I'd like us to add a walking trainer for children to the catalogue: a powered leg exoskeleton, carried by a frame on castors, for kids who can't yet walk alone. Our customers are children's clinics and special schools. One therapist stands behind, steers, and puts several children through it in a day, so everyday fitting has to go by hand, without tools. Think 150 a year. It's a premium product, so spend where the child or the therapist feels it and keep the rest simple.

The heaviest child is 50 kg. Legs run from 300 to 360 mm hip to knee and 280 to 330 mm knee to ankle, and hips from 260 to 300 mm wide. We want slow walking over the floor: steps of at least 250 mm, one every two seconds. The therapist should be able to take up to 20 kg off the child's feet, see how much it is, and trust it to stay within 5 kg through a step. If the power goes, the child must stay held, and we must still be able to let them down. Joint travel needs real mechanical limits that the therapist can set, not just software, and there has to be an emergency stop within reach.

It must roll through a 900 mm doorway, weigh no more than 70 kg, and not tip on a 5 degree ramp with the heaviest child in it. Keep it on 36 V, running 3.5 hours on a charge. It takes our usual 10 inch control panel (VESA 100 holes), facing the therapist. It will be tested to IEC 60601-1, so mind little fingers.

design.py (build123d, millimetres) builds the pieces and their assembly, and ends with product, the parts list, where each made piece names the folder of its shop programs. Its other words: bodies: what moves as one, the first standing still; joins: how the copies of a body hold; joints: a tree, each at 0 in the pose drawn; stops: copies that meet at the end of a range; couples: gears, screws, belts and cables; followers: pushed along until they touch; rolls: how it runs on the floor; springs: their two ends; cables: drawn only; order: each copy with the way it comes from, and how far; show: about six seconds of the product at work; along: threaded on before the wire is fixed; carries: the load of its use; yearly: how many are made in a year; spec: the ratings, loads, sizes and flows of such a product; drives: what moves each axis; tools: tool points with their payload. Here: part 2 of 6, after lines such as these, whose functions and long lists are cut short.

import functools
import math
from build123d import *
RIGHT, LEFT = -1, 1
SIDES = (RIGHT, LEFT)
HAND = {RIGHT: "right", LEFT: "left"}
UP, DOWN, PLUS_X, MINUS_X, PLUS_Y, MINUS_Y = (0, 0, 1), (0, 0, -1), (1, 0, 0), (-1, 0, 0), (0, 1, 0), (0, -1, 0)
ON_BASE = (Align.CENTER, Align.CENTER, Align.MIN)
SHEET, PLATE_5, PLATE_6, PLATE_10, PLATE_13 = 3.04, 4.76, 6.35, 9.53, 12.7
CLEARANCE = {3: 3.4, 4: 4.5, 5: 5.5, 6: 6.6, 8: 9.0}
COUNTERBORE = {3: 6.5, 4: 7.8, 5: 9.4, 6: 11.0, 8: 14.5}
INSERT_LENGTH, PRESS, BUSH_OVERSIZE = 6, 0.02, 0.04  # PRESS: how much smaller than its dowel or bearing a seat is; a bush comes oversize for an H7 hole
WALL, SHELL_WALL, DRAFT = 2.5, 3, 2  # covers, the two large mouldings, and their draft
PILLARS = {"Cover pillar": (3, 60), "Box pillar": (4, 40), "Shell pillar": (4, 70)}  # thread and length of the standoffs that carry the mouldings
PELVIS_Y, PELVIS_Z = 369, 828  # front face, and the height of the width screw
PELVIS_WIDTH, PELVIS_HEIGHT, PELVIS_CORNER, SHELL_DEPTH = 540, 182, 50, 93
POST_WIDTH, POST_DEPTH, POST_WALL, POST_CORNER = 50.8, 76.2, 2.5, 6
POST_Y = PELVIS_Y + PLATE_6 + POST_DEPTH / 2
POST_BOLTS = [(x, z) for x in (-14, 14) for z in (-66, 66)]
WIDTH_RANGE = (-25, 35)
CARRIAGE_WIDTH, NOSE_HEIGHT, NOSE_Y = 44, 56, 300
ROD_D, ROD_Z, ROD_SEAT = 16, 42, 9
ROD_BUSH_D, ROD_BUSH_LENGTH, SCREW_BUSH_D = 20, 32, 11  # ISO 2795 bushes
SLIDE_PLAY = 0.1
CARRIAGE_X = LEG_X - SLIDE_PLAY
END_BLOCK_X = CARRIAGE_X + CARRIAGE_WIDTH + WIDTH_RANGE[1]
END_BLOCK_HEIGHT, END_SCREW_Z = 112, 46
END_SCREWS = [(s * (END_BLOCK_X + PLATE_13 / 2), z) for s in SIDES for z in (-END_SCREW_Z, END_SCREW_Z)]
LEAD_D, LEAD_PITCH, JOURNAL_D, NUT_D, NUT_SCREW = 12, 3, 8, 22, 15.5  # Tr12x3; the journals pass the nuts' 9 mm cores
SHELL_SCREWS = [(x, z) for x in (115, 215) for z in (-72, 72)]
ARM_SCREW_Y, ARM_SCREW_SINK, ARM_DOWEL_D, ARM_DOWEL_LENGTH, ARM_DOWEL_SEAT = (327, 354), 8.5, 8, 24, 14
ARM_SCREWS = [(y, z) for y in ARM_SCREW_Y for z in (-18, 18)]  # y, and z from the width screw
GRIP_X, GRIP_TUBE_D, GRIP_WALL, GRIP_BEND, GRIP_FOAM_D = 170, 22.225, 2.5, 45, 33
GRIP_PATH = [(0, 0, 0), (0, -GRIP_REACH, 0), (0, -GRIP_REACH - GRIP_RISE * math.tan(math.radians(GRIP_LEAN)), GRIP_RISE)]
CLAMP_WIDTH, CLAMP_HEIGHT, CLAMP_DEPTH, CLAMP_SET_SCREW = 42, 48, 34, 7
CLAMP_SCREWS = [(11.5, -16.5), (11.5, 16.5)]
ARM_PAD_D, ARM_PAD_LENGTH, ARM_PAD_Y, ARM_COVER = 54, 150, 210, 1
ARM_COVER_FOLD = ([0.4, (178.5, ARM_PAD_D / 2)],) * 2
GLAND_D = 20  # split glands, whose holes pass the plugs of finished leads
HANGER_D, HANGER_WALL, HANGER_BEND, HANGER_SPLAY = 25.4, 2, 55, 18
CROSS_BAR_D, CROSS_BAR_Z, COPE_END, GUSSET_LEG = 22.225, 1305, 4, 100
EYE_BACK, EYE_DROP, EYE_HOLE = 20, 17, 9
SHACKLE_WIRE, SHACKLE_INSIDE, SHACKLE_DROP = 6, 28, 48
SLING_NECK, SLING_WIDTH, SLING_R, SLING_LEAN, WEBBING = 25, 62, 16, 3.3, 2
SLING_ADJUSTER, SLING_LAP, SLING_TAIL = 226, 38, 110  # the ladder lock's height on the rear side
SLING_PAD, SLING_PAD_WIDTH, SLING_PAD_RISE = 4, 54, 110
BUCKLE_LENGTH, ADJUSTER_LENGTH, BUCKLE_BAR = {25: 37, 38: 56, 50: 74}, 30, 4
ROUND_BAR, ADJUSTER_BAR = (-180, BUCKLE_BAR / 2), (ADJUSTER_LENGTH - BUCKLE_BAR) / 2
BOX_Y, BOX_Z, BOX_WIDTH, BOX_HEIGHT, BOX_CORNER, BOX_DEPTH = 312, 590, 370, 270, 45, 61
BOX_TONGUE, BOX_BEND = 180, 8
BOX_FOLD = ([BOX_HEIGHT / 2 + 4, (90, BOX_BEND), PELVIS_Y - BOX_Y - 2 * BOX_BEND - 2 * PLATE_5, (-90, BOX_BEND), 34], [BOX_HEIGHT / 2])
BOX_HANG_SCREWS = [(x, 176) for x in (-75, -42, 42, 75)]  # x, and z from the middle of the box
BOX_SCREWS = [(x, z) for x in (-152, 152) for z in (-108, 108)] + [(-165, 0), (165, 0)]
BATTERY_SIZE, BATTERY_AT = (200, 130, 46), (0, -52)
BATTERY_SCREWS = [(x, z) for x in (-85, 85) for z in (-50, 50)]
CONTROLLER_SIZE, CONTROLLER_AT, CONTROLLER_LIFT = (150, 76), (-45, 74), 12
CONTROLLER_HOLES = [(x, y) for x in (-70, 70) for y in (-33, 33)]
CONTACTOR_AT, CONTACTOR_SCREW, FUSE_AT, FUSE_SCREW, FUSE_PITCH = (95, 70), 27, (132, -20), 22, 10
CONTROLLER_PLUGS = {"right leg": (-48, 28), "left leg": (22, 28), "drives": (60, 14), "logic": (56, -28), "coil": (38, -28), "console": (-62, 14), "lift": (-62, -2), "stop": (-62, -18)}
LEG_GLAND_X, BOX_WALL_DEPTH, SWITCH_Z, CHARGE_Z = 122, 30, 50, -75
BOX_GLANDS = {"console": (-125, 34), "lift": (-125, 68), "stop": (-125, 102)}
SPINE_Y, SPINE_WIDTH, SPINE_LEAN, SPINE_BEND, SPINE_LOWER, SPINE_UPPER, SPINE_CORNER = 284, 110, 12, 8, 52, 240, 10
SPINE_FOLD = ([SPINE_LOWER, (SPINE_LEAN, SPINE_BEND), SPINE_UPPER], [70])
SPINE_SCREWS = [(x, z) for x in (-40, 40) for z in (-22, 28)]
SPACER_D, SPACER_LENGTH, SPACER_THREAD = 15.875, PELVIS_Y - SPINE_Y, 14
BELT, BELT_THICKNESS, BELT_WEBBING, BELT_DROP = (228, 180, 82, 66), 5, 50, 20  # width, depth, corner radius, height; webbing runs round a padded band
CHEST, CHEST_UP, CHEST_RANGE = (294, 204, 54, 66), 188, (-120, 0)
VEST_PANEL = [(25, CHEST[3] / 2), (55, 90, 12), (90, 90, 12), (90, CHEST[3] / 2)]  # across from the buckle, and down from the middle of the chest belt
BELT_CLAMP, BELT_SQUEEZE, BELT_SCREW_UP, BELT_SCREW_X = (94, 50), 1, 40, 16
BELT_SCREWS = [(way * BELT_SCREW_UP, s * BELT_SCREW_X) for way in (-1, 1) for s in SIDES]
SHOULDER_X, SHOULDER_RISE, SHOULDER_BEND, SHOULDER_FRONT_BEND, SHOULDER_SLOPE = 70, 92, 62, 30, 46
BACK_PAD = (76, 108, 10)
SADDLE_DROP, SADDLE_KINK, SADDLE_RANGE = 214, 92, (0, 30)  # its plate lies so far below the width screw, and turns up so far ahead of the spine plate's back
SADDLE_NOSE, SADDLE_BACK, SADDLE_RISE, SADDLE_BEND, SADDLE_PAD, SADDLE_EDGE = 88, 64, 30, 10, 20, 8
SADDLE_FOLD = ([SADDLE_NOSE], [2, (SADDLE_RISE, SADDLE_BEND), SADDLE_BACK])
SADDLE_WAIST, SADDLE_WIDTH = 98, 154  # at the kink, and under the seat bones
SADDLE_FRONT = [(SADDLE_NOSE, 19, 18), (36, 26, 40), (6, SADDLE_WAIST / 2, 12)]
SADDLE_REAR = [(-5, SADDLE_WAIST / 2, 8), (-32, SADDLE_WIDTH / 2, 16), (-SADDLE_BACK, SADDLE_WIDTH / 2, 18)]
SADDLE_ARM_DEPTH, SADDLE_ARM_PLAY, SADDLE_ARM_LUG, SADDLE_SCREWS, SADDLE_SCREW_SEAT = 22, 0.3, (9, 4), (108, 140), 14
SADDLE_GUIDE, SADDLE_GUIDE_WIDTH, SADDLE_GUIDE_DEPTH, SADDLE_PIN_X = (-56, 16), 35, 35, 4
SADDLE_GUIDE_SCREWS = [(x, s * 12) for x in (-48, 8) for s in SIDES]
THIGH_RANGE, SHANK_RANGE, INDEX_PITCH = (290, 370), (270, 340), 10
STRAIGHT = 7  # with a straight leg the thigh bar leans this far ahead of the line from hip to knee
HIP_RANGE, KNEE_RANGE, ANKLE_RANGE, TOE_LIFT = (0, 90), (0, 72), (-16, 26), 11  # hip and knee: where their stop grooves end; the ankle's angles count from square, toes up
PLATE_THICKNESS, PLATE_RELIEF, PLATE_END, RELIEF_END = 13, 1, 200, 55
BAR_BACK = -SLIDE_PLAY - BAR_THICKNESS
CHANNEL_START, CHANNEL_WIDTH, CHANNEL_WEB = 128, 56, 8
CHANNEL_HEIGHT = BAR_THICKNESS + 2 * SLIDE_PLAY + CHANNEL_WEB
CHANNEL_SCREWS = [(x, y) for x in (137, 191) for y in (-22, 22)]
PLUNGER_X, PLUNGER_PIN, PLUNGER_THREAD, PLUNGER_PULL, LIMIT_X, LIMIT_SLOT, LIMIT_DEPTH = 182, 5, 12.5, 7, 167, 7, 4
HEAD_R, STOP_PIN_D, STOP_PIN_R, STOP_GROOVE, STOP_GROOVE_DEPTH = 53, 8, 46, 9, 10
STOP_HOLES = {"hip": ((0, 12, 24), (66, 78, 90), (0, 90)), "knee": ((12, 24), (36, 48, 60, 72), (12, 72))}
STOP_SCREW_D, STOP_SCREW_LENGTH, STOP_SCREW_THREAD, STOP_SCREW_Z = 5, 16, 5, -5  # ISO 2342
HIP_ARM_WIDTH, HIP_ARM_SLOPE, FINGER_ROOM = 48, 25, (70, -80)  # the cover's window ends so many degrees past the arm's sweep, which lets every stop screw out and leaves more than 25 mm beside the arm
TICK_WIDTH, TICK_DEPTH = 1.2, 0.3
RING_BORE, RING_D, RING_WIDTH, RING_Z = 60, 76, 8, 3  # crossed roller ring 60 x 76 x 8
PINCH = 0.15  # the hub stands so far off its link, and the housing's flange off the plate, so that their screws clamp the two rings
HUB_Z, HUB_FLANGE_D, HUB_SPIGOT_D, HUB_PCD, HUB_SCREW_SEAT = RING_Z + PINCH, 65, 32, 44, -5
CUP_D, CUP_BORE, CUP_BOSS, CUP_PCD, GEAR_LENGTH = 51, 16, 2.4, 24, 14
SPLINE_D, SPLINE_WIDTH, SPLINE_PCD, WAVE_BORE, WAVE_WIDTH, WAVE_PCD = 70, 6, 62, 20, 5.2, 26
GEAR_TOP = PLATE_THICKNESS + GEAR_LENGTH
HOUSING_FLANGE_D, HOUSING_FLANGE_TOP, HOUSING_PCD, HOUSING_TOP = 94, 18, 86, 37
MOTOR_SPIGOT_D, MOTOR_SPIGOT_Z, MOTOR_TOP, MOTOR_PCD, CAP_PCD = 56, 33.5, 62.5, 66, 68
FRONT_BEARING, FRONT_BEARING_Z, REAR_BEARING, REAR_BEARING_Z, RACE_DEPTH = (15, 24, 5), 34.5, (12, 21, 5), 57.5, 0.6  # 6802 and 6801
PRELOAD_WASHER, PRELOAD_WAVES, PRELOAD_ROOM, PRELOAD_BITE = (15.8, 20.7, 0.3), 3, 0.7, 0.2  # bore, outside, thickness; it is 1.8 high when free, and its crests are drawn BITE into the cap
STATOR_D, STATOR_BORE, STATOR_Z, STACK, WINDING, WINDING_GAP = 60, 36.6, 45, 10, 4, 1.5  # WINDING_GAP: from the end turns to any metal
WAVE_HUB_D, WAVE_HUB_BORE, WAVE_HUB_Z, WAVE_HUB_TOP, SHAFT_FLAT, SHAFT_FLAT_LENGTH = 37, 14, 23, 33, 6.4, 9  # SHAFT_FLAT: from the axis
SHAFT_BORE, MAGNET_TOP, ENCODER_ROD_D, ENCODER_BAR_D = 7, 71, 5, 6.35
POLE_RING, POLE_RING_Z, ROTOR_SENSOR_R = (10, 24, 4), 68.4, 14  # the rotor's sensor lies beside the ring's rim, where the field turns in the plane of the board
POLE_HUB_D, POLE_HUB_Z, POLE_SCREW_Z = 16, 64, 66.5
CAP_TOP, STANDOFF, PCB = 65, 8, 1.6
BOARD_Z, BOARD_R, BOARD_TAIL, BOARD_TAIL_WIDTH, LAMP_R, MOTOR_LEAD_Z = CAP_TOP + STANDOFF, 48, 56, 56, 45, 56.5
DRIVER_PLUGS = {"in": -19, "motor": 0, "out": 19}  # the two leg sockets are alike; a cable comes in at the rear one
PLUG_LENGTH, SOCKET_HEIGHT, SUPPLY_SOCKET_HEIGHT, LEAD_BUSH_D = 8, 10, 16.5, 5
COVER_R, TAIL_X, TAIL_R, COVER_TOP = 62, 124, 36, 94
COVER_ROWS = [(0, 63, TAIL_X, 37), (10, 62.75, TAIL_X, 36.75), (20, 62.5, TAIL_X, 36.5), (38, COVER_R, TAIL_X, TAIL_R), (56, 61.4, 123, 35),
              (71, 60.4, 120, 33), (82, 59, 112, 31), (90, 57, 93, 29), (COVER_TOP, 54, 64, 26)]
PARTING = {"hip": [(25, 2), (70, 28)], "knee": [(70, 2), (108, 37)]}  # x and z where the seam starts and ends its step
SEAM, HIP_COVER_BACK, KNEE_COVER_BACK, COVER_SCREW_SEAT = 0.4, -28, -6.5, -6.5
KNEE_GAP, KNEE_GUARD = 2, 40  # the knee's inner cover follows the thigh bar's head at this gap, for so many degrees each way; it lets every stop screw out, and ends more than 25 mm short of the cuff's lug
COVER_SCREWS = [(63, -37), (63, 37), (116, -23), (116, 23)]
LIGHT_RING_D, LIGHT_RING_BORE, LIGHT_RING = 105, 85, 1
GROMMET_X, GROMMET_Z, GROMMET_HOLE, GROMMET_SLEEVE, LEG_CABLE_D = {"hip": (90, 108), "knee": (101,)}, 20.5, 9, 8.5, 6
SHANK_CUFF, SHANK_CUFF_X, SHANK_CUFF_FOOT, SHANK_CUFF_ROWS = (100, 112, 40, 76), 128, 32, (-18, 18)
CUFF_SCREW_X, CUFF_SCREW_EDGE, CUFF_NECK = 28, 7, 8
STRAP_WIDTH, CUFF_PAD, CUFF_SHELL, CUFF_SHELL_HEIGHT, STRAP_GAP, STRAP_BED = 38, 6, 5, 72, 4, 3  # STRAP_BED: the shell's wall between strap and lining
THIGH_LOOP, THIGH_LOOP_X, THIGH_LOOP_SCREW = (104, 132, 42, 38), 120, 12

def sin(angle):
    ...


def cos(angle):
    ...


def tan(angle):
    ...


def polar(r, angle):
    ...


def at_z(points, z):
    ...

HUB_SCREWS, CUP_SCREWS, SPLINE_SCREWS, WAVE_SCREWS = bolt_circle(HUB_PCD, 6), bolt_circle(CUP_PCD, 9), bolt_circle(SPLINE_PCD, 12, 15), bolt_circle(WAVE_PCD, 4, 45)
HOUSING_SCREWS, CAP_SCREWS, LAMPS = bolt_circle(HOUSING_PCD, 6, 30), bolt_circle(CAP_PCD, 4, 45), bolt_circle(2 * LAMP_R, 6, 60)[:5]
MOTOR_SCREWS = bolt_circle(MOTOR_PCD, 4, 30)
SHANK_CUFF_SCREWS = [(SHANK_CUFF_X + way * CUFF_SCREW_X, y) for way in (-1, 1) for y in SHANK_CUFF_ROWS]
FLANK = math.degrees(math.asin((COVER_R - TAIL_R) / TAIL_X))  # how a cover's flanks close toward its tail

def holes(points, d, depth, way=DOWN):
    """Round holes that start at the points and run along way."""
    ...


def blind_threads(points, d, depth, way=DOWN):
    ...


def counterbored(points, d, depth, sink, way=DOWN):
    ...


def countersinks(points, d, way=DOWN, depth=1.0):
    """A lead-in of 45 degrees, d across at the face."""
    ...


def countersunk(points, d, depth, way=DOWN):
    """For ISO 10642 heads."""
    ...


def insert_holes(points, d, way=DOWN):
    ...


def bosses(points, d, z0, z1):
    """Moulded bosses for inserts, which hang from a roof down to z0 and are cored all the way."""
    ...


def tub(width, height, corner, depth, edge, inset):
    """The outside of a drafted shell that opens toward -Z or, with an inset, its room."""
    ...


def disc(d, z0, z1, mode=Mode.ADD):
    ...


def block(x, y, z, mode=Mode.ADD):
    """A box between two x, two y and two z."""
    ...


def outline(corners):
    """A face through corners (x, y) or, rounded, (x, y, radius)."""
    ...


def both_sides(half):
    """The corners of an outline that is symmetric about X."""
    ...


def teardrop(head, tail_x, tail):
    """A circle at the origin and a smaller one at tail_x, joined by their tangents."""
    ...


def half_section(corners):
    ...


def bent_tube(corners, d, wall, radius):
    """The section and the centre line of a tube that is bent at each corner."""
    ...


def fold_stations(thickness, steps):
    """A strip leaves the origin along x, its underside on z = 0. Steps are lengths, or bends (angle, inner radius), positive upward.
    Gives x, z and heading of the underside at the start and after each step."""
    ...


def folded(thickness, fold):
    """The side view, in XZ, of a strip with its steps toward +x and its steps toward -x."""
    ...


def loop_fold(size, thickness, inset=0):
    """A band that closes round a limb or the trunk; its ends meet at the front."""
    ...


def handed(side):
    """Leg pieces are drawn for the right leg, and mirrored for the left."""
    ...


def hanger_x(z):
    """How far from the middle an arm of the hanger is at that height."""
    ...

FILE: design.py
def make_cross_bar():
    half = hanger_x(CROSS_BAR_Z)
    with BuildPart() as bar:
        with BuildSketch(Plane.YZ):
            Circle(CROSS_BAR_D / 2)
            Circle(CROSS_BAR_D / 2 - HANGER_WALL, mode=Mode.SUBTRACT)
        extrude(amount=half - COPE_END, both=True)
        with Locations(*[Plane((s * half, 0, 0), z_dir=(s * sin(HANGER_SPLAY), 0, cos(HANGER_SPLAY))) for s in SIDES]):
            Cylinder(HANGER_D / 2, 3 * HANGER_D, mode=Mode.SUBTRACT)  # coped to the arms
        holes([(0, 0, -CROSS_BAR_D / 2)], 3.2, 2 * HANGER_WALL, UP)  # vent
    return bar.part


def make_gusset():
    skin, width = HANGER_D / 2, 18
    with BuildPart() as gusset:
        extrude(outline([(skin, GUSSET_LEG), (skin, GUSSET_LEG - width), (GUSSET_LEG - width, skin), (GUSSET_LEG, skin)]), PLATE_5)
    return gusset.part


def make_eye():
    with BuildPart() as eye:
        extrude(outline([(-16, 0), (-10, -EYE_DROP - 11, 9), (10, -EYE_DROP - 11, 9), (16, 0)]), PLATE_5)
        holes([(0, -EYE_DROP, 0)], EYE_HOLE, PLATE_5, UP)
    return eye.part


# A hanging strap is a sling that steadies the trunk under the arm; the saddle takes the weight.
# Its front end goes over the shackle and is stitched round a ladder lock, through which the rear end is drawn. The stitches are left out
SLING_BOTTOM, SLING_RAMP = [4, (90 + SLING_LEAN, SLING_R)], 25
SLING_X, SLING_Z, _ = fold_stations(WEBBING, SLING_BOTTOM)[-1]
SLING_LEG = (SLING_X - (SHACKLE_WIRE / 2 + WEBBING) * cos(SLING_LEAN)) / sin(SLING_LEAN)
SLING_HEIGHT = SLING_Z + SLING_LEG * cos(SLING_LEAN) + (SHACKLE_WIRE / 2 + WEBBING) * (1 - sin(SLING_LEAN))
SLING_SEAM = [3, (-SLING_RAMP, WEBBING), (BUCKLE_BAR - 0.1 - 3 * WEBBING * (1 - cos(SLING_RAMP))) / sin(SLING_RAMP), (SLING_RAMP, WEBBING), SLING_LAP]
SLING_FOLD = (SLING_BOTTOM + [SLING_ADJUSTER - ADJUSTER_BAR, ROUND_BAR, SLING_TAIL],
              SLING_BOTTOM + [SLING_LEG, (180 - 2 * SLING_LEAN, SHACKLE_WIRE / 2), SLING_LEG - SLING_ADJUSTER - ADJUSTER_BAR, ROUND_BAR] + SLING_SEAM)
SLING_EDGES = [[(0, SLING_WIDTH / 2), (40, SLING_WIDTH / 2), (wide, SLING_WIDTH / 2 - 3), (narrow, SLING_NECK / 2)]
               for wide, narrow in ((SLING_PAD_RISE, 160), (145, SLING_LEG - 45))]  # how far up the rear and the front side, and half the width there
SLING_PAD_FOLD = ([SLING_BOTTOM[0], (90 + SLING_LEAN, SLING_R - SLING_PAD), SLING_PAD_RISE],) * 2


def make_hanging_strap():
    with BuildPart() as strap:
        extrude(folded(WEBBING, SLING_FOLD), SLING_WIDTH / 2, both=True)
        for way, edge in zip((1, -1), SLING_EDGES):
            side = Plane((way * SLING_X, 0, SLING_Z), x_dir=(-way * sin(SLING_LEAN), 0, cos(SLING_LEAN)), z_dir=(way * cos(SLING_LEAN), 0, sin(SLING_LEAN)))
            for s in SIDES:
                taper = [(up, s * y) for up, y in edge[1:] + [(SLING_HEIGHT, SLING_NECK / 2), (SLING_HEIGHT, SLING_WIDTH), (edge[1][0], SLING_WIDTH)]]
                extrude(side * outline(taper), 5 * WEBBING, both=True, mode=Mode.SUBTRACT)
                tail = [(up, s * y) for up, y in ((0, SLING_NECK / 2), (SLING_LEG, SLING_NECK / 2), (SLING_LEG, SLING_WIDTH), (0, SLING_WIDTH))]
                extrude(side.offset(BUCKLE_BAR + WEBBING / 2) * outline(tail), WEBBING, both=True, mode=Mode.SUBTRACT)
    return strap.part


def make_strap_pad():
    """Knitted spacer fabric, which lines the bottom of a sling."""
    with BuildPart() as pad:
        extrude(folded(SLING_PAD, SLING_PAD_FOLD), SLING_PAD_WIDTH / 2, both=True)
    return pad.part


# ---------------------------------------------------------------- pelvic unit


def make_pelvic_plate():
    """Seen from the front; the slots' ends stop the hip carriages."""
    slot = CARRIAGE_WIDTH + WIDTH_RANGE[1] - WIDTH_RANGE[0]
    with BuildPart() as plate:
        with BuildSketch():
            RectangleRounded(PELVIS_WIDTH, PELVIS_HEIGHT, PELVIS_CORNER)
            with Locations(*[(s * (END_BLOCK_X - slot / 2), 0) for s in SIDES]):
                RectangleRounded(slot, NOSE_HEIGHT + 7, 3, mode=Mode.SUBTRACT)
        extrude(amount=PLATE_6)
        holes(at_z(POST_BOLTS, 0), CLEARANCE[6], PLATE_6, UP)
        holes(at_z(END_SCREWS, 0), CLEARANCE[5], PLATE_6, UP)
        holes([(s * x, z, 0) for s in SIDES for x, z in SHELL_SCREWS], CLEARANCE[4], PLATE_6, UP)
        holes(at_z(SPINE_SCREWS, 0), CLEARANCE[6], PLATE_6, UP)
        holes([(x, BOX_Z + z - PELVIS_Z, 0) for x, z in BOX_HANG_SCREWS], 5, PLATE_6, UP)
    return plate.part


def pelvic_outside():
    """X runs outboard from the middle, Z back from the pelvic plate. The post and the lift plate close its inner end."""
    inner, step = POST_WIDTH / 2 + 0.6, POST_DEPTH - 1
    with BuildPart(mode=Mode.PRIVATE) as solid:
        add(tub(PELVIS_WIDTH, PELVIS_HEIGHT, PELVIS_CORNER, SHELL_DEPTH, 12, 0))
        end = outline([(-PELVIS_WIDTH, 0), (inner, 0), (inner + step * tan(DRAFT), step), (84, step), (85, SHELL_DEPTH), (-PELVIS_WIDTH, SHELL_DEPTH)])
        extrude(Plane.XZ * end, PELVIS_HEIGHT, both=True, mode=Mode.SUBTRACT)
    return solid.part


def pelvic_moulding():
    roof, pillar = SHELL_DEPTH - SHELL_WALL, PILLARS["Shell pillar"][1]
    with BuildPart(mode=Mode.PRIVATE) as shell:
        add(pelvic_outside())
        add(tub(PELVIS_WIDTH, PELVIS_HEIGHT, PELVIS_CORNER, SHELL_DEPTH, 12, SHELL_WALL), mode=Mode.SUBTRACT)
        add(bosses(SHELL_SCREWS, 4, pillar, roof + 1))
    return shell.part


def make_pelvic_shell(side):
    with BuildPart() as shell:
        add(pelvic_moulding())
        if side == RIGHT:
            holes([(PELVIS_WIDTH / 2, 0, POST_DEPTH / 2)], JOURNAL_D + 3, 3 * SHELL_WALL, MINUS_X)
    return shell.part


def make_end_block():
    """X runs back from the width screw, Z outboard."""
    x, y = POST_DEPTH / 2, END_BLOCK_HEIGHT / 2
    half = [(x, y), (x, 34), (19, 22, 10), (19, -22, 10), (x, -34), (x, -y)]
    with BuildPart() as end:
        extrude(outline(half + [(-c[0], -c[1], *c[2:]) for c in half]), PLATE_13)
        holes([(0, -ROD_Z, 0), (0, ROD_Z, 0)], ROD_D, ROD_SEAT, UP)
        holes([(0, 0, 0)], SCREW_BUSH_D, PLATE_13, UP)
        countersinks([(0, -ROD_Z, 0), (0, ROD_Z, 0)], ROD_D + 1, UP)
        countersinks([(0, 0, 0)], SCREW_BUSH_D + 1, UP)
        for way in (-1, 1):
            blind_threads([(way * x, z, PLATE_13 / 2) for z in (-END_SCREW_Z, END_SCREW_Z)], 5, 12, (-way, 0, 0))
    return end.part


def make_hip_carriage():
    """X runs back from the width screw, Z outboard. The nose reaches through the pelvic plate."""
    nose, y = NOSE_Y - POST_Y, END_BLOCK_HEIGHT / 2
    half = [(nose, NOSE_HEIGHT / 2), (-24, NOSE_HEIGHT / 2, 8), (-15, y, 8), (15, y, 8), (22, 16, 12)]
    with BuildPart() as carriage:
        extrude(outline(both_sides(half)), CARRIAGE_WIDTH)
        bushes = [(0, -ROD_Z, 0), (0, ROD_Z, 0)]
        holes(bushes, ROD_BUSH_D, CARRIAGE_WIDTH, UP)
        countersinks(bushes, ROD_BUSH_D + 1, UP)
        holes([(0, 0, 0)], NUT_D + 0.5, CARRIAGE_WIDTH, UP)
        holes([(-36, 0, 0)], 25, CARRIAGE_WIDTH, UP)  # lightening
        blind_threads([(0, -NUT_SCREW, 0), (0, NUT_SCREW, 0)], 4, 10, UP)
        counterbored([(y - POST_Y, z, CARRIAGE_WIDTH) for y, z in ARM_SCREWS], 8, CARRIAGE_WIDTH, ARM_SCREW_SINK)
        holes([(y - POST_Y, 0, 0) for y in ARM_SCREW_Y], ARM_DOWEL_D - PRESS, CARRIAGE_WIDTH, UP)
        blind_threads([(nose, z, GRIP_X + x - CARRIAGE_X) for x, z in CLAMP_SCREWS], 6, 14, PLUS_X)
    return carriage.part


def make_grip_clamp():
    """X runs outboard from the grip arm, Z back from the front face. The left side takes it upside down."""
    with BuildPart() as clamp:
        with BuildSketch():
            RectangleRounded(CLAMP_WIDTH, CLAMP_HEIGHT, 3)
        extrude(amount=CLAMP_DEPTH)
        holes([(0, 0, 0)], 22.5, CLAMP_DEPTH, UP)
        countersinks([(0, 0, 0)], 23.5, UP)
        counterbored(at_z(CLAMP_SCREWS, 0), 6, CLAMP_DEPTH, 6.5, UP)
        holes([(CLAMP_WIDTH / 2, 0, CLAMP_DEPTH / 2)], CLEARANCE[6], CLAMP_WIDTH / 2, MINUS_X)
        holes([(CLAMP_WIDTH / 2, 0, CLAMP_DEPTH / 2)], 6, CLAMP_WIDTH, MINUS_X)
        holes([(CLAMP_WIDTH / 2, 0, CLAMP_SET_SCREW)], 6, CLAMP_WIDTH / 2, MINUS_X)  # a set screw takes up the arm's play
    return clamp.part


def make_grip_arm():
    with BuildPart() as arm:
        sweep(*bent_tube(GRIP_PATH, GRIP_TUBE_D, GRIP_WALL, GRIP_BEND))
        holes([(GRIP_TUBE_D, -CLAMP_DEPTH / 2, 0)], CLEARANCE[6], 2 * GRIP_TUBE_D, MINUS_X)
    return arm.part


def make_arm_pad():
    with BuildPart() as pad:
        with BuildSketch():
            Circle(ARM_PAD_D / 2)
            Circle(GRIP_TUBE_D / 2, mode=Mode.SUBTRACT)
        extrude(amount=ARM_PAD_LENGTH)
    return pad.part


def make_arm_pad_cover():
    """Coated cloth that wraps the pad and closes underneath with hook-and-loop tape, to come off for washing."""
    with BuildPart() as cover:
        extrude(folded(ARM_COVER, ARM_COVER_FOLD), ARM_PAD_LENGTH / 2, both=True)
    return cover.part


# ---------------------------------------------------------------- control box: X up, Y to the left, Z back from its front face


def in_box(points, z):
    return [(up, across, z) for across, up in points]


def shifted(points, by):
    return [(x + by[0], y + by[1]) for x, y in points]


BATTERY_HOLES = shifted(BATTERY_SCREWS, BATTERY_AT)
CONTACTOR_HOLES = shifted([(-CONTACTOR_SCREW, 0), (CONTACTOR_SCREW, 0)], CONTACTOR_AT)
FUSE_HOLES = shifted([(0, -FUSE_SCREW), (0, FUSE_SCREW)], FUSE_AT)
STANDOFF_HOLES = shifted(CONTROLLER_HOLES, CONTROLLER_AT)


def make_box_plate():
    with BuildPart() as plate:
        extrude(folded(PLATE_5, BOX_FOLD), BOX_WIDTH / 2, both=True)
        with BuildSketch():
            RectangleRounded(BOX_HEIGHT, BOX_WIDTH, BOX_CORNER)
            Rectangle(2 * BOX_HEIGHT, BOX_TONGUE)
        extrude(amount=PELVIS_Y - BOX_Y, mode=Mode.INTERSECT)
        holes(in_box(BOX_SCREWS + BATTERY_HOLES + CONTACTOR_HOLES + FUSE_HOLES, 0), CLEARANCE[4], PLATE_5, UP)
        holes(in_box(STANDOFF_HOLES, 0), 4.2, PLATE_5, UP)
        holes(in_box(BOX_HANG_SCREWS, PELVIS_Y - BOX_Y), CLEARANCE[5], PLATE_5)
        holes(in_box([(x, PELVIS_Z + z - BOX_Z) for x, z in POST_BOLTS if z < 0], PELVIS_Y - BOX_Y), 13, PLATE_5)
    return plate.part


def box_body(inset):
    return tub(BOX_HEIGHT, BOX_WIDTH, BOX_CORNER, BOX_DEPTH, 14, inset)


def box_side(up, across, out):
    """A seat on a drafted side of the box, looking out."""
    return Plane(Vector(up, across, BOX_WALL_DEPTH) - Vector(out) * BOX_WALL_DEPTH * tan(DRAFT), z_dir=Vector(out) + Vector(0, 0, tan(DRAFT)))


PANEL_UNITS = {"switch": "Main switch", "charge": "Charging socket"}  # with M12 bushes
BOX_SIDE_SEATS = {**{f"{HAND[s]} leg": box_side(-BOX_HEIGHT / 2, s * LEG_GLAND_X, MINUS_X) for s in SIDES},
                  "switch": box_side(SWITCH_Z, BOX_WIDTH / 2, PLUS_Y), "charge": box_side(CHARGE_Z, BOX_WIDTH / 2, PLUS_Y)}


def box_moulding():
    roof, pillar = BOX_DEPTH - SHELL_WALL, PILLARS["Box pillar"][1]
    with BuildPart(mode=Mode.PRIVATE) as shell:
        add(box_body(0))
        add(box_body(SHELL_WALL), mode=Mode.SUBTRACT)
        add(bosses([(up, across) for across, up in BOX_SCREWS], 4, pillar, roof + 1))
        holes(in_box(BOX_GLANDS.values(), BOX_DEPTH), GLAND_D + 0.5, SHELL_WALL)
        with BuildSketch(Plane.XY.offset(BOX_DEPTH)):  # vents behind the controller
            with Locations((CONTROLLER_AT[1], 0)):
                with GridLocations(1, 12, 1, 13):
                    SlotOverall(50, 3)
        extrude(amount=-SHELL_WALL, mode=Mode.SUBTRACT)
    return shell.part


def make_box_shell():
    with BuildPart() as shell:
        add(box_moulding())
        for name, seat in BOX_SIDE_SEATS.items():
            holes([seat.origin], 12.4 if name in PANEL_UNITS else GLAND_D + 0.5, SHELL_WALL + 1, -seat.z_dir)
    return shell.part


def make_controller_board():
    with BuildPart() as board:
        with BuildSketch():
            RectangleRounded(*CONTROLLER_SIZE, 3)
        extrude(amount=PCB)
        holes(at_z(CONTROLLER_HOLES, 0), 3.2, PCB, UP)
        holes(at_z(shifted([(-3.6, 0), (3.6, 0)], CONTROLLER_PLUGS["drives"]), 0), 4.5, PCB, UP)  # pins of the XT60 socket
    return board.part


# ---------------------------------------------------------------- trunk support


def spine_upper():
    """The front face of the spine plate's leaning part, in the plate's own frame."""
    x, z, lean = fold_stations(PLATE_6, SPINE_FOLD[0])[2]
    return Plane((x - PLATE_6 * sin(lean), 0, z + PLATE_6 * cos(lean)), x_dir=(cos(lean), 0, sin(lean)), z_dir=(-sin(lean), 0, cos(lean)))


def chest_slot():
    """The chest clamp's two thumb screws run in it, and its ends stop them."""
    with BuildSketch(mode=Mode.PRIVATE) as slot:
        with Locations((CHEST_UP + sum(CHEST_RANGE) / 2, 0)):
            SlotOverall(CHEST_RANGE[1] - CHEST_RANGE[0] + 2 * BELT_SCREW_UP + 6.1, 6.3)
    return slot.sketch


def make_spine_plate():
    """X up, Z forward."""
    upper = spine_upper()
    with BuildPart() as plate:
        extrude(folded(PLATE_6, SPINE_FOLD), SPINE_WIDTH / 2, both=True)
        fillet([e for e in plate.edges() if abs(e.length - PLATE_6) < 0.01], SPINE_CORNER)
        countersunk([(z, x, PLATE_6) for x, z in SPINE_SCREWS], 6, PLATE_6)
        countersunk(at_z(SADDLE_GUIDE_SCREWS, PLATE_6), 5, PLATE_6)
        holes(at_z(shifted(BELT_SCREWS, (-BELT_DROP, 0)), 0), 5, PLATE_6, UP)
        extrude(upper * chest_slot(), PLATE_6, dir=-upper.z_dir, mode=Mode.SUBTRACT)
    return plate.part


def make_spine_spacer():
    with BuildPart() as spacer:
        revolve(half_section(SPACER_PROFILE), Axis.Z)
        blind_threads([(0, 0, 0)], 6, SPACER_THREAD, UP)
        blind_threads([(0, 0, SPACER_LENGTH)], 6, SPACER_THREAD)
    return spacer.part


SPACER_PROFILE = [(0, 0), (SPACER_D / 2, 0, 0.5), (SPACER_D / 2, SPACER_LENGTH, 0.5), (0, SPACER_LENGTH)]
SHOULDER_REACH = CHEST[1] / 2 - WEBBING - BELT_THICKNESS
SHOULDER_DROP = SHOULDER_FRONT_BEND + WEBBING + SHOULDER_SLOPE * sin(45)
SHOULDER_TOP = [SHOULDER_REACH - SHOULDER_DROP, (45, SHOULDER_FRONT_BEND)]
TO_ADJUSTER = [SHOULDER_SLOPE / 2 - ADJUSTER_BAR, ROUND_BAR, SHOULDER_SLOPE / 2 - ADJUSTER_BAR]
SHOULDER_FOLD = (SHOULDER_TOP + TO_ADJUSTER + [(-45, SHOULDER_FRONT_BEND), 50],
                 [SHOULDER_REACH - SHOULDER_BEND - WEBBING, (90, SHOULDER_BEND), SHOULDER_RISE + CHEST[3] / 2 - SHOULDER_BEND - WEBBING])
SHOULDER_TAB_FOLD = ([SHOULDER_RISE - SHOULDER_DROP, (45, SHOULDER_FRONT_BEND)] + TO_ADJUSTER + [(-25, SHOULDER_FRONT_BEND)], [CHEST[3] / 2])


def make_trunk_band(size):
    with BuildPart() as band:
        extrude(folded(BELT_THICKNESS, loop_fold(size, BELT_THICKNESS, WEBBING)), size[3] / 2, both=True)
        if size == CHEST:
            for s in SIDES:
                extrude(Plane.XY.offset(size[1] - 2 * WEBBING) * outline([(s * c[0], *c[1:]) for c in VEST_PANEL]), BELT_THICKNESS, dir=DOWN)
    return band.part


def make_belt_clamp():
    """Bridges a belt and presses it on the spine plate. At the waist four screws fix it; at the chest, two thumb screws from behind."""
    half = BELT[3] / 2 + 0.5
    with BuildPart() as clamp:
        with BuildSketch():
            RectangleRounded(*BELT_CLAMP, 4)
        extrude(amount=PLATE_13)
        block((-half, half), (-BELT_CLAMP[1], BELT_CLAMP[1]), (0, WEBBING + BELT_THICKNESS - BELT_SQUEEZE), Mode.SUBTRACT)
        countersunk(at_z(BELT_SCREWS, PLATE_13), 5, PLATE_13)
        holes([(way * BELT_SCREW_UP, 0, 0) for way in (-1, 1)], 6, PLATE_13, UP)
    return clamp.part


def saddle_arm_outline():
    """X up from the width screw, Y forward from the spine plate's back. Two lugs on its back meet the ends of the guide."""
    (lug, proud), rear, seat, tip = SADDLE_ARM_LUG, -SADDLE_ARM_DEPTH, -SADDLE_DROP - SADDLE_SCREW_SEAT, SADDLE_SCREWS[1] + 10
    lower, upper = SADDLE_GUIDE[0] - SADDLE_RANGE[1], SADDLE_GUIDE[1] - SADDLE_RANGE[0]
    return outline([(upper + lug, 0, 2), (upper + lug, rear - proud, 2), (upper, rear - proud), (upper, rear), (lower, rear), (lower, rear - proud), (lower - lug, rear - proud, 4),
                    (lower - lug - proud, rear, 4), (-SADDLE_DROP - 28, rear, 44), (seat, SADDLE_SCREWS[0] - 10, 20), (seat, tip, 4), (-SADDLE_DROP, tip), (-SADDLE_DROP, 0, 25)])


def make_saddle_arm():
    """It stands on edge, and passes between the thighs."""
    with BuildPart() as arm:
        extrude(saddle_arm_outline(), PLATE_13, dir=UP)
        holes([(SADDLE_PIN_X - raised, -SADDLE_ARM_DEPTH, PLATE_13 / 2) for raised in range(SADDLE_RANGE[0], SADDLE_RANGE[1] + 1, INDEX_PITCH)], PLUNGER_PIN + 0.1, 7, PLUS_Y)
        holes([(-SADDLE_DROP, y, PLATE_13 / 2) for y in SADDLE_SCREWS], CLEARANCE[5], SADDLE_SCREW_SEAT, MINUS_X)
    return arm.part


def make_saddle_guide():
    """X up, Z back from the spine plate. The saddle's arm slides in it, and a plunger in its back sets the height."""
    half, depth = PLATE_13 / 2 + SADDLE_ARM_PLAY / 2, SADDLE_ARM_DEPTH + SADDLE_ARM_PLAY
    with BuildPart() as guide:
        with BuildSketch():
            with Locations((sum(SADDLE_GUIDE) / 2, 0)):
                RectangleRounded(SADDLE_GUIDE[1] - SADDLE_GUIDE[0], SADDLE_GUIDE_WIDTH, 3)
        extrude(amount=SADDLE_GUIDE_DEPTH)
        block(SADDLE_GUIDE, (-half, half), (0, depth), Mode.SUBTRACT)
        blind_threads(at_z(SADDLE_GUIDE_SCREWS, 0), 5, 11, UP)
        holes([(SADDLE_PIN_X, 0, 0)], 10, SADDLE_GUIDE_DEPTH, UP)
    return guide.part


def saddle_outline(rear_start, shortening=1):
    """X forward from the kink: narrow between the thighs, wide behind them. Its turned-up rear starts at rear_start."""
    half = SADDLE_FRONT + [(rear_start + x * shortening, y, r) for x, y, r in SADDLE_REAR]
    return outline(both_sides(half))


def saddle_rear():
    """The underside of the plate's turned-up rear."""
    x, z, rise = fold_stations(PLATE_6, SADDLE_FOLD[1])[2]
    return Plane((-x, 0, z), x_dir=(cos(rise), 0, -sin(rise)), z_dir=(sin(rise), 0, cos(rise)))


def make_saddle_plate():
    kink = (0, SADDLE_WAIST / 2)
    with BuildPart() as plate:
        extrude(folded(PLATE_6, ([1], SADDLE_FOLD[1][:2])), SADDLE_WAIST / 2, both=True)
        extrude(outline(both_sides(SADDLE_FRONT + [kink])), PLATE_6, dir=UP)
        extrude(saddle_rear() * outline(both_sides([kink] + SADDLE_REAR)), PLATE_6, dir=saddle_rear().z_dir)
        holes([(y - SADDLE_KINK, 0, 0) for y in SADDLE_SCREWS], 5, PLATE_6, UP)
    return plate.part


def saddle_below(height, radius):
    """In side view, all that lies less than this height over the plate."""
    kink = -SADDLE_FOLD[1][0] - (SADDLE_BEND - height) * tan(SADDLE_RISE / 2)
    reach = 2 * SADDLE_NOSE
    return Plane.XZ * outline([(reach, height), (kink, height, radius), (kink - reach, height + reach * tan(SADDLE_RISE)), (kink - reach, -reach), (reach, -reach)])


def make_saddle_pad():
    """Polyurethane foam, moulded with a closed skin that is wiped clean."""
    with BuildPart() as pad:
        with BuildSketch():
            add(saddle_outline(saddle_rear().origin.X, cos(SADDLE_RISE)))
            offset(amount=3)
        extrude(amount=SADDLE_NOSE, taper=DRAFT)
        extrude(saddle_below(SADDLE_PAD, 60), SADDLE_WIDTH, both=True, mode=Mode.INTERSECT)
        sides = [e for face in pad.faces() if abs(face.normal_at().Z) < 0.1 for e in face.edges()]
        fillet([e for face in pad.faces() if face.normal_at().Z > 0.5 for e in face.edges() if e in sides], SADDLE_EDGE)
        extrude(saddle_below(0, SADDLE_BEND), SADDLE_WIDTH, both=True, mode=Mode.SUBTRACT)
    return pad.part


def make_back_pad():
    """Closed-cell foam, which is wiped clean. The clamp's screws come out through it, so that the belt can be washed."""
    with BuildPart() as pad:
        with BuildSketch():
            RectangleRounded(BACK_PAD[1], BACK_PAD[0], 20)
        extrude(amount=BACK_PAD[2])
        holes(at_z(BELT_SCREWS, 0), 12, BACK_PAD[2], UP)
    return pad.part

# ---------------------------------------------------------------- joint drive


def make_joint_plate():
    """Carries the output bearing, the drive and the slide; it swings with the lower link of its joint."""
    inset = WALL + 1
    with BuildPart() as plate:
        with BuildSketch() as shape:
            add(teardrop(COVER_R - inset, TAIL_X, TAIL_R - inset))
            add(outline([(TAIL_X, -CHANNEL_WIDTH / 2), (PLATE_END, -CHANNEL_WIDTH / 2, 4), (PLATE_END, CHANNEL_WIDTH / 2, 4), (TAIL_X, CHANNEL_WIDTH / 2)]))
            fillet([v for v in shape.vertices() if TAIL_X + 10 < v.X < TAIL_X + TAIL_R], 8)
        extrude(amount=PLATE_THICKNESS)
        block((-COVER_R, RELIEF_END), (-COVER_R, COVER_R), (0, PLATE_RELIEF), Mode.SUBTRACT)
        holes([(0, 0, PLATE_THICKNESS)], RING_D, PLATE_THICKNESS - RING_Z)
        holes([(0, 0, PLATE_THICKNESS)], RING_D - 5, PLATE_THICKNESS)
        holes([(STOP_PIN_R, 0, PLATE_THICKNESS)], STOP_PIN_D - PRESS, PLATE_THICKNESS)
        countersinks([(0, 0, PLATE_THICKNESS)], RING_D + 1)
        extrude(Plane.XY.offset(PLATE_THICKNESS) * outline([(58, -31, 7), (95, -26, 7), (95, 26, 7), (58, 31, 7)]), -9, mode=Mode.SUBTRACT)
        holes(at_z(HOUSING_SCREWS + SHANK_CUFF_SCREWS, PLATE_THICKNESS), 4, PLATE_THICKNESS)
        holes(at_z(COVER_SCREWS, PLATE_THICKNESS), CLEARANCE[3], PLATE_THICKNESS)
        holes(at_z(CHANNEL_SCREWS, PLATE_THICKNESS), 5, PLATE_THICKNESS)
        holes([(LIMIT_X, 0, PLATE_THICKNESS)], 6, PLATE_THICKNESS)
        holes([(PLUNGER_X, 0, PLATE_THICKNESS)], 10, PLATE_THICKNESS)
    return plate.part


RING_TOP = RING_Z + RING_WIDTH
FRONT_BEARING_TOP, REAR_BEARING_TOP = FRONT_BEARING_Z + FRONT_BEARING[2], REAR_BEARING_Z + REAR_BEARING[2]
HUB_PROFILE = [(ENCODER_ROD_D / 2, HUB_Z - 2), (HUB_SPIGOT_D / 2 - 0.01, HUB_Z - 2, 0.5), (HUB_SPIGOT_D / 2 - 0.01, HUB_Z), (RING_BORE / 2 + 0.005, HUB_Z, 0.5),
               (RING_BORE / 2 + 0.005, RING_TOP), (HUB_FLANGE_D / 2, RING_TOP), (HUB_FLANGE_D / 2, PLATE_THICKNESS, 0.3), (CUP_BORE / 2 - 0.01, PLATE_THICKNESS),
               (CUP_BORE / 2 - 0.01, PLATE_THICKNESS + 2, 0.5), (ENCODER_ROD_D / 2, PLATE_THICKNESS + 2)]
HOUSING_PROFILE = [(SPLINE_D / 2 + 0.01, RING_TOP, 0.5), (RING_D / 2 - 0.01, RING_TOP, 0.5), (RING_D / 2 - 0.01, PLATE_THICKNESS + PINCH), (HOUSING_FLANGE_D / 2, PLATE_THICKNESS + PINCH, 0.4),
                   (HOUSING_FLANGE_D / 2, HOUSING_FLANGE_TOP, 0.4), (RING_D / 2, HOUSING_FLANGE_TOP), (RING_D / 2, HOUSING_TOP, 0.4), (MOTOR_SPIGOT_D / 2, HOUSING_TOP),
                   (MOTOR_SPIGOT_D / 2, GEAR_TOP), (SPLINE_D / 2 + 0.01, GEAR_TOP)]
FRONT_SEAT, WINDING_R, CAP_UNDERSIDE = (FRONT_BEARING[1] - PRESS / 2) / 2, STATOR_D / 2 - 2.5, STATOR_Z + STACK + WINDING + WINDING_GAP
MOTOR_PROFILE = [(FRONT_BEARING[1] / 2 - 1.5, MOTOR_SPIGOT_Z), (MOTOR_SPIGOT_D / 2 - 0.01, MOTOR_SPIGOT_Z, 0.5), (MOTOR_SPIGOT_D / 2 - 0.01, HOUSING_TOP), (RING_D / 2, HOUSING_TOP, 0.4),
                 (RING_D / 2, MOTOR_TOP, 0.4), (STATOR_D / 2 + 0.02, MOTOR_TOP, 0.5), (STATOR_D / 2 + 0.02, STATOR_Z), (WINDING_R + WINDING_GAP, STATOR_Z),
                 (WINDING_R + WINDING_GAP, FRONT_BEARING_TOP), (FRONT_SEAT, FRONT_BEARING_TOP, 0.4), (FRONT_SEAT, FRONT_BEARING_Z), (FRONT_BEARING[1] / 2 - 1.5, FRONT_BEARING_Z)]
WAVE_HUB_PROFILE = [(WAVE_HUB_BORE / 2, WAVE_HUB_Z), (WAVE_BORE / 2 - 0.01, WAVE_HUB_Z, 0.5), (WAVE_BORE / 2 - 0.01, GEAR_TOP), (WAVE_HUB_D / 2, GEAR_TOP), (WAVE_HUB_D / 2, WAVE_HUB_TOP, 0.3),
                    (WAVE_HUB_BORE / 2, WAVE_HUB_TOP)]
WAVE_SET_SCREW_Z = (GEAR_TOP + WAVE_HUB_TOP) / 2
SHAFT_PROFILE = [(SHAFT_BORE / 2, WAVE_HUB_Z), (WAVE_HUB_BORE / 2 - 0.01, WAVE_HUB_Z, 0.5), (WAVE_HUB_BORE / 2 - 0.01, WAVE_HUB_TOP), (FRONT_BEARING[0] / 2, WAVE_HUB_TOP + 0.8),
                 (FRONT_BEARING[0] / 2, REAR_BEARING_Z, 0.4), (REAR_BEARING[0] / 2, REAR_BEARING_Z), (REAR_BEARING[0] / 2, POLE_HUB_Z, 0.3), (POLE_RING[0] / 2 - 0.02, POLE_HUB_Z),
                 (POLE_RING[0] / 2 - 0.02, MAGNET_TOP, 0.3), (SHAFT_BORE / 2, MAGNET_TOP)]
CAP_PROFILE = [(REAR_BEARING[1] / 2, REAR_BEARING_Z - 0.5, 0.4), (14, REAR_BEARING_Z - 0.5, 0.4), (14, CAP_UNDERSIDE), (STATOR_D / 2, CAP_UNDERSIDE, 0.4), (STATOR_D / 2, MOTOR_TOP),
               (RING_D / 2, MOTOR_TOP), (RING_D / 2, CAP_TOP, 0.4), (REAR_BEARING[1] / 2 - 1.5, CAP_TOP), (REAR_BEARING[1] / 2 - 1.5, REAR_BEARING_TOP + PRELOAD_ROOM),
               (REAR_BEARING[1] / 2, REAR_BEARING_TOP + PRELOAD_ROOM)]
ENCODER_ROD_PROFILE = [(0, HUB_Z), (ENCODER_ROD_D / 2 - 0.02, HUB_Z, 0.4), (ENCODER_ROD_D / 2 - 0.02, PLATE_THICKNESS + 2), (ENCODER_BAR_D / 2, PLATE_THICKNESS + 2),
                       (ENCODER_BAR_D / 2, MAGNET_TOP - 2), (0, MAGNET_TOP - 2)]


def make_output_hub():
    with BuildPart() as hub:
        revolve(half_section(HUB_PROFILE), Axis.Z)
        holes(at_z(HUB_SCREWS, PLATE_THICKNESS), 5, PLATE_THICKNESS)
        holes(at_z(CUP_SCREWS, PLATE_THICKNESS), 4, PLATE_THICKNESS)
    return hub.part


def make_drive_housing():
    with BuildPart() as housing:
        revolve(half_section(HOUSING_PROFILE), Axis.Z)
        holes(at_z(HOUSING_SCREWS, HOUSING_FLANGE_TOP), CLEARANCE[4], HOUSING_FLANGE_TOP - PLATE_THICKNESS)
        blind_threads(at_z(SPLINE_SCREWS, GEAR_TOP), 3, 7, UP)
        holes(at_z(MOTOR_SCREWS, HOUSING_TOP), 3, HOUSING_TOP - GEAR_TOP)
    return housing.part


def make_motor_housing():
    """Holds the stator and the front bearing. Four screws out, the whole motor lifts off the gear with the wave generator on its shaft."""
    with BuildPart() as housing:
        revolve(half_section(MOTOR_PROFILE), Axis.Z)
        holes(at_z(MOTOR_SCREWS, MOTOR_TOP), CLEARANCE[3], MOTOR_TOP - HOUSING_TOP)
        blind_threads(at_z(CAP_SCREWS, MOTOR_TOP), 3, 7)
        holes([(RING_D / 2, 0, MOTOR_LEAD_Z)], LEAD_BUSH_D + 0.1, 12, MINUS_X)
    return housing.part


def make_wave_hub():
    """Carries the wave generator, and comes off the shaft to free the front bearing. One of its two set screws bears on the shaft's flat."""
    with BuildPart() as hub:
        revolve(half_section(WAVE_HUB_PROFILE), Axis.Z)
        countersunk(at_z(WAVE_SCREWS, WAVE_HUB_TOP), 3, WAVE_HUB_TOP - GEAR_TOP)
        for way in (PLUS_X, PLUS_Y):
            holes([(0, 0, WAVE_SET_SCREW_Z)], 3, WAVE_HUB_D, way)
    return hub.part


def make_rotor_shaft():
    with BuildPart() as shaft:
        revolve(half_section(SHAFT_PROFILE), Axis.Z)
        block((SHAFT_FLAT, WAVE_HUB_BORE), (-WAVE_HUB_BORE, WAVE_HUB_BORE), (WAVE_HUB_Z, WAVE_HUB_Z + SHAFT_FLAT_LENGTH), Mode.SUBTRACT)
    return shaft.part


def make_motor_cap():
    with BuildPart() as cap:
        revolve(half_section(CAP_PROFILE), Axis.Z)
        holes(at_z(CAP_SCREWS + MOTOR_SCREWS, CAP_TOP), CLEARANCE[3], CAP_TOP - MOTOR_TOP)
    return cap.part


def make_encoder_rod():
    """Brings the output's angle through the hollow rotor shaft to the board."""
    with BuildPart() as rod:
        revolve(half_section(ENCODER_ROD_PROFILE), Axis.Z)
    return rod.part


def make_driver_board():
    with BuildPart() as board:
        with BuildSketch() as shape:
            Circle(BOARD_R)
            add(outline([(0, -BOARD_TAIL_WIDTH / 2), (BOARD_TAIL, -BOARD_TAIL_WIDTH / 2, 3), (BOARD_TAIL, BOARD_TAIL_WIDTH / 2, 3), (0, BOARD_TAIL_WIDTH / 2)]))
            fillet([v for v in shape.vertices() if abs(abs(v.Y) - BOARD_TAIL_WIDTH / 2) < 0.01 and v.X < BOARD_R], 3)
        extrude(amount=PCB)
        holes(at_z(CAP_SCREWS, 0), 3.2, PCB, UP)
        holes([(BOARD_TAIL - 4.6, y, 0) for y in (DRIVER_PLUGS["in"], -3.85, 3.85, DRIVER_PLUGS["out"])], 3, PCB, UP)  # pegs of the Micro-Fit 3.0 sockets
    return board.part


# ---------------------------------------------------------------- drive covers


@functools.cache
def cover_body(wall):
    """The white cover's outside or, with a wall, its room."""
    rows = [Plane.XY.offset(z - 1.2 * wall * (z / COVER_TOP) ** 2) * teardrop(head - wall, tail_x, tail - wall) for z, head, tail_x, tail in COVER_ROWS]
    return Solid.make_loft([row.outer_wire() for row in rows])


def below_seam(joint, lift):
    """All that lies inboard of the seam between a joint's two covers."""
    (x0, z0), (x1, z1) = PARTING[joint]
    side_view = outline([(-2 * COVER_R, -60), (-2 * COVER_R, z0 + lift), (x0, z0 + lift, 20), (x1, z1 + lift, 20), (2 * TAIL_X, z1 + lift), (2 * TAIL_X, -60)])
    return Solid.extrude(Plane.XZ.offset(2 * COVER_R) * side_view, (0, 4 * COVER_R, 0))


def cover_bosses():
    return bosses(COVER_SCREWS, 3, PLATE_THICKNESS + PILLARS["Cover pillar"][1], COVER_TOP)


def cover_recesses():
    """The light ring's groove, and the holes through which the lamps shine into it."""
    with BuildPart(mode=Mode.PRIVATE) as recess:
        with BuildSketch(Plane.XY.offset(COVER_TOP - LIGHT_RING)):
            Circle(LIGHT_RING_D / 2 + 0.2)
            Circle(LIGHT_RING_BORE / 2 - 0.2, mode=Mode.SUBTRACT)
        extrude(amount=2 * LIGHT_RING)
        with Locations(*at_z(LAMPS, COVER_TOP - 1.2 * WALL)):
            Cylinder(2, WALL, align=ON_BASE)
    return recess.part


def make_outer_cover(joint):
    with BuildPart() as cover:
        add(cover_body(0))
        add(below_seam(joint, SEAM), mode=Mode.SUBTRACT)
        add(cover_body(WALL), mode=Mode.SUBTRACT)
        add(cover_bosses() & cover_body(WALL / 2))
        add(cover_recesses(), mode=Mode.SUBTRACT)
    return cover.part


def make_light_ring():
    with BuildPart() as ring:
        with BuildSketch():
            Circle(LIGHT_RING_D / 2)
            Circle(LIGHT_RING_BORE / 2, mode=Mode.SUBTRACT)
        extrude(amount=LIGHT_RING)
    return ring.part


def grommet_seat(x, forward=1):
    """On the rear flank of an inner cover, looking out."""
    return Plane((x, -forward * (COVER_R - x * sin(FLANK)) / cos(FLANK), GROMMET_Z), x_dir=UP, z_dir=(sin(FLANK), -forward * cos(FLANK), 0))


def make_inner_cover(joint, side):
    """At the hip it shuts in the whole joint; at the knee, only the tail."""
    back = HIP_COVER_BACK if joint == "hip" else KNEE_COVER_BACK

    def body(inset):
        with BuildPart(mode=Mode.PRIVATE) as solid:
            extrude(Plane.XY.offset(back + inset) * teardrop(COVER_R - inset, TAIL_X, TAIL_R - inset), COVER_TOP, dir=UP)
            fillet(solid.edges().group_by(Axis.Z)[0], 5.5 - inset)
        return solid.part

    with BuildPart() as cover:
        add(body(0))
        add(body(WALL), mode=Mode.SUBTRACT)
        add(below_seam(joint, 0), mode=Mode.INTERSECT)
        with Locations(*at_z(COVER_SCREWS, back + 1)):
            Cylinder(4.6, -back - 1, align=ON_BASE)
        holes(at_z(COVER_SCREWS, 0), CLEARANCE[3], -back)
        window = (-CHANNEL_WIDTH / 2 - 1, CHANNEL_WIDTH / 2 + 1)
        if joint == "hip":
            holes(at_z(COVER_SCREWS, COVER_SCREW_SEAT), COUNTERBORE[3], -back)
            block((TAIL_X + 8, PLATE_END), window, (-CHANNEL_HEIGHT - 0.8, COVER_TOP), Mode.SUBTRACT)
            first, last = (-90 - HIP_ARM_SLOPE - STRAIGHT - angle + room for angle, room in zip(HIP_RANGE, FINGER_ROOM))  # where the hip arm sweeps, and room beside it
            sweep_of_arm = [(0, 0)] + [polar(2 * COVER_R, first + (last - first) * k / 4) for k in range(5)]
            extrude(Plane.XY.offset(BAR_BACK - 1.5) * outline(sweep_of_arm), COVER_TOP, mode=Mode.SUBTRACT)
            loop_screws = [(THIGH_LOOP_X, way * THIGH_LOOP_SCREW, back) for way in (-1, 1)]
            with Locations(*loop_screws):
                Cylinder(5, INSERT_LENGTH + 3.5, align=ON_BASE)
            insert_holes(loop_screws, 4, UP)
        else:
            extrude(Plane.XY.offset(back - 1) * outline([(0, 0), polar(2 * PLATE_END, -KNEE_GUARD), polar(2 * PLATE_END, KNEE_GUARD)]), COVER_TOP, dir=UP, mode=Mode.INTERSECT)
            disc(2 * (HEAD_R + KNEE_GAP), back, COVER_TOP, Mode.SUBTRACT)
            block((TAIL_X + 8, PLATE_END), window, (-0.8, COVER_TOP), Mode.SUBTRACT)
            half = SHANK_CUFF_ROWS[1] + CUFF_SCREW_EDGE + 1
            for rib in ((SHANK_CUFF_X - CUFF_SHELL_HEIGHT / 2 - 1, SHANK_CUFF_X - STRAP_WIDTH / 2), (SHANK_CUFF_X + STRAP_WIDTH / 2, PLATE_END)):
                block(rib, (-half, half), (back, 0), Mode.SUBTRACT)
        for x in GROMMET_X[joint]:
            seat = grommet_seat(x)
            with BuildSketch(Plane(seat.origin + seat.z_dir, x_dir=UP, z_dir=-seat.z_dir)):  # open to the seam, so that a cable is laid in with its plugs on
                Circle(GROMMET_HOLE / 2)
                Rectangle(GROMMET_Z, LEG_CABLE_D + 0.2, align=(Align.MIN, Align.CENTER))
            extrude(amount=WALL + 2, mode=Mode.SUBTRACT)
        handed(side)
    return cover.part


# ---------------------------------------------------------------- links


def pin_angle(joint, angle):
    """Where the stop pin stands on the upper link's head, with the joint at that angle."""
    return (angle + STRAIGHT) * (1 if joint == "hip" else -1)


def stop_seat(joint, angle, way, side):
    """On the groove's inner wall, looking out: the seat of a screw that ends extension (-1) or flexion (1) at that angle."""
    turn = -side * pin_angle(joint, angle + way * math.degrees(math.asin((STOP_PIN_D + STOP_SCREW_D) / 2 / STOP_PIN_R)))
    return Plane((*polar(STOP_PIN_R - STOP_GROOVE / 2, turn), STOP_SCREW_Z), x_dir=UP, z_dir=(*polar(1, turn), 0))


def stop_seats(joint, side):
    return [stop_seat(joint, angle, way, side) for way, angles in zip((-1, 1), STOP_HOLES[joint]) for angle in angles]


def stop_holes(joint):
    """A stop screw bears in both walls of the groove."""
    for seat in stop_seats(joint, RIGHT):
        holes([seat.origin + seat.z_dir], STOP_SCREW_D + 0.1, HEAD_R - STOP_PIN_R + STOP_GROOVE, seat.z_dir)
        blind_threads([seat.origin + seat.z_dir], STOP_SCREW_D, STOP_SCREW_THREAD + 2.5, -seat.z_dir)


def output_head(joint, span):
    """Turns the round end of a link into a joint's output: the boss and screws for the hub, and the groove in which the stop pin runs.
    The joint plate covers the groove, so that no finger gets in."""
    short, (first, last) = math.degrees((STOP_GROOVE - STOP_PIN_D) / 2 / STOP_PIN_R), sorted(pin_angle(joint, end) for end in span)
    with BuildSketch(Plane.XY.offset(-SLIDE_PLAY), mode=Mode.PRIVATE) as groove:
        SlotArc(Edge.make_three_point_arc(*[polar(STOP_PIN_R, angle) for angle in (first + short, (first + last) / 2, last - short)]), STOP_GROOVE)
    extrude(groove.sketch, STOP_GROOVE_DEPTH, dir=DOWN, mode=Mode.SUBTRACT)
    disc(HUB_FLANGE_D, -SLIDE_PLAY, RING_Z)
    holes([(0, 0, RING_Z)], HUB_SPIGOT_D, 2.5)
    countersinks([(0, 0, RING_Z)], HUB_SPIGOT_D + 1, depth=0.6)
    counterbored(at_z(HUB_SCREWS, BAR_BACK), 5, RING_Z - BAR_BACK, HUB_SCREW_SEAT - BAR_BACK, UP)


def index_holes(span, y):
    """Where the plunger drops in, from the joint at the bar's lower end."""
    return [(PLUNGER_X - length, y) for length in range(span[0], span[1] + 1, INDEX_PITCH)]


def limit_slot(span, y):
    """The slot whose ends meet the limit screw."""
    return Pos(LIMIT_X - sum(span) / 2, y) * outline([(way * (span[1] - span[0] + 6) / 2, across * LIMIT_SLOT / 2, 3) for way, across in ((-1, -1), (1, -1), (1, 1), (-1, 1))])


def scale_ticks(span, y):
    """The length is read where the ticks leave the slide."""
    return [((PLATE_END - length, y + 6), (PLATE_END - length, y + (14 if k % 2 == 0 else 11))) for k, length in enumerate(range(span[0], span[1] + 1, INDEX_PITCH))]


def engrave(ticks, face):
    with BuildSketch(face, mode=Mode.PRIVATE) as marks:
        for start, end in ticks:
            SlotCenterPoint((Vector(start) + Vector(end)) / 2, end, TICK_WIDTH)
    extrude(marks.sketch, TICK_DEPTH, dir=-face.z_dir, mode=Mode.SUBTRACT)
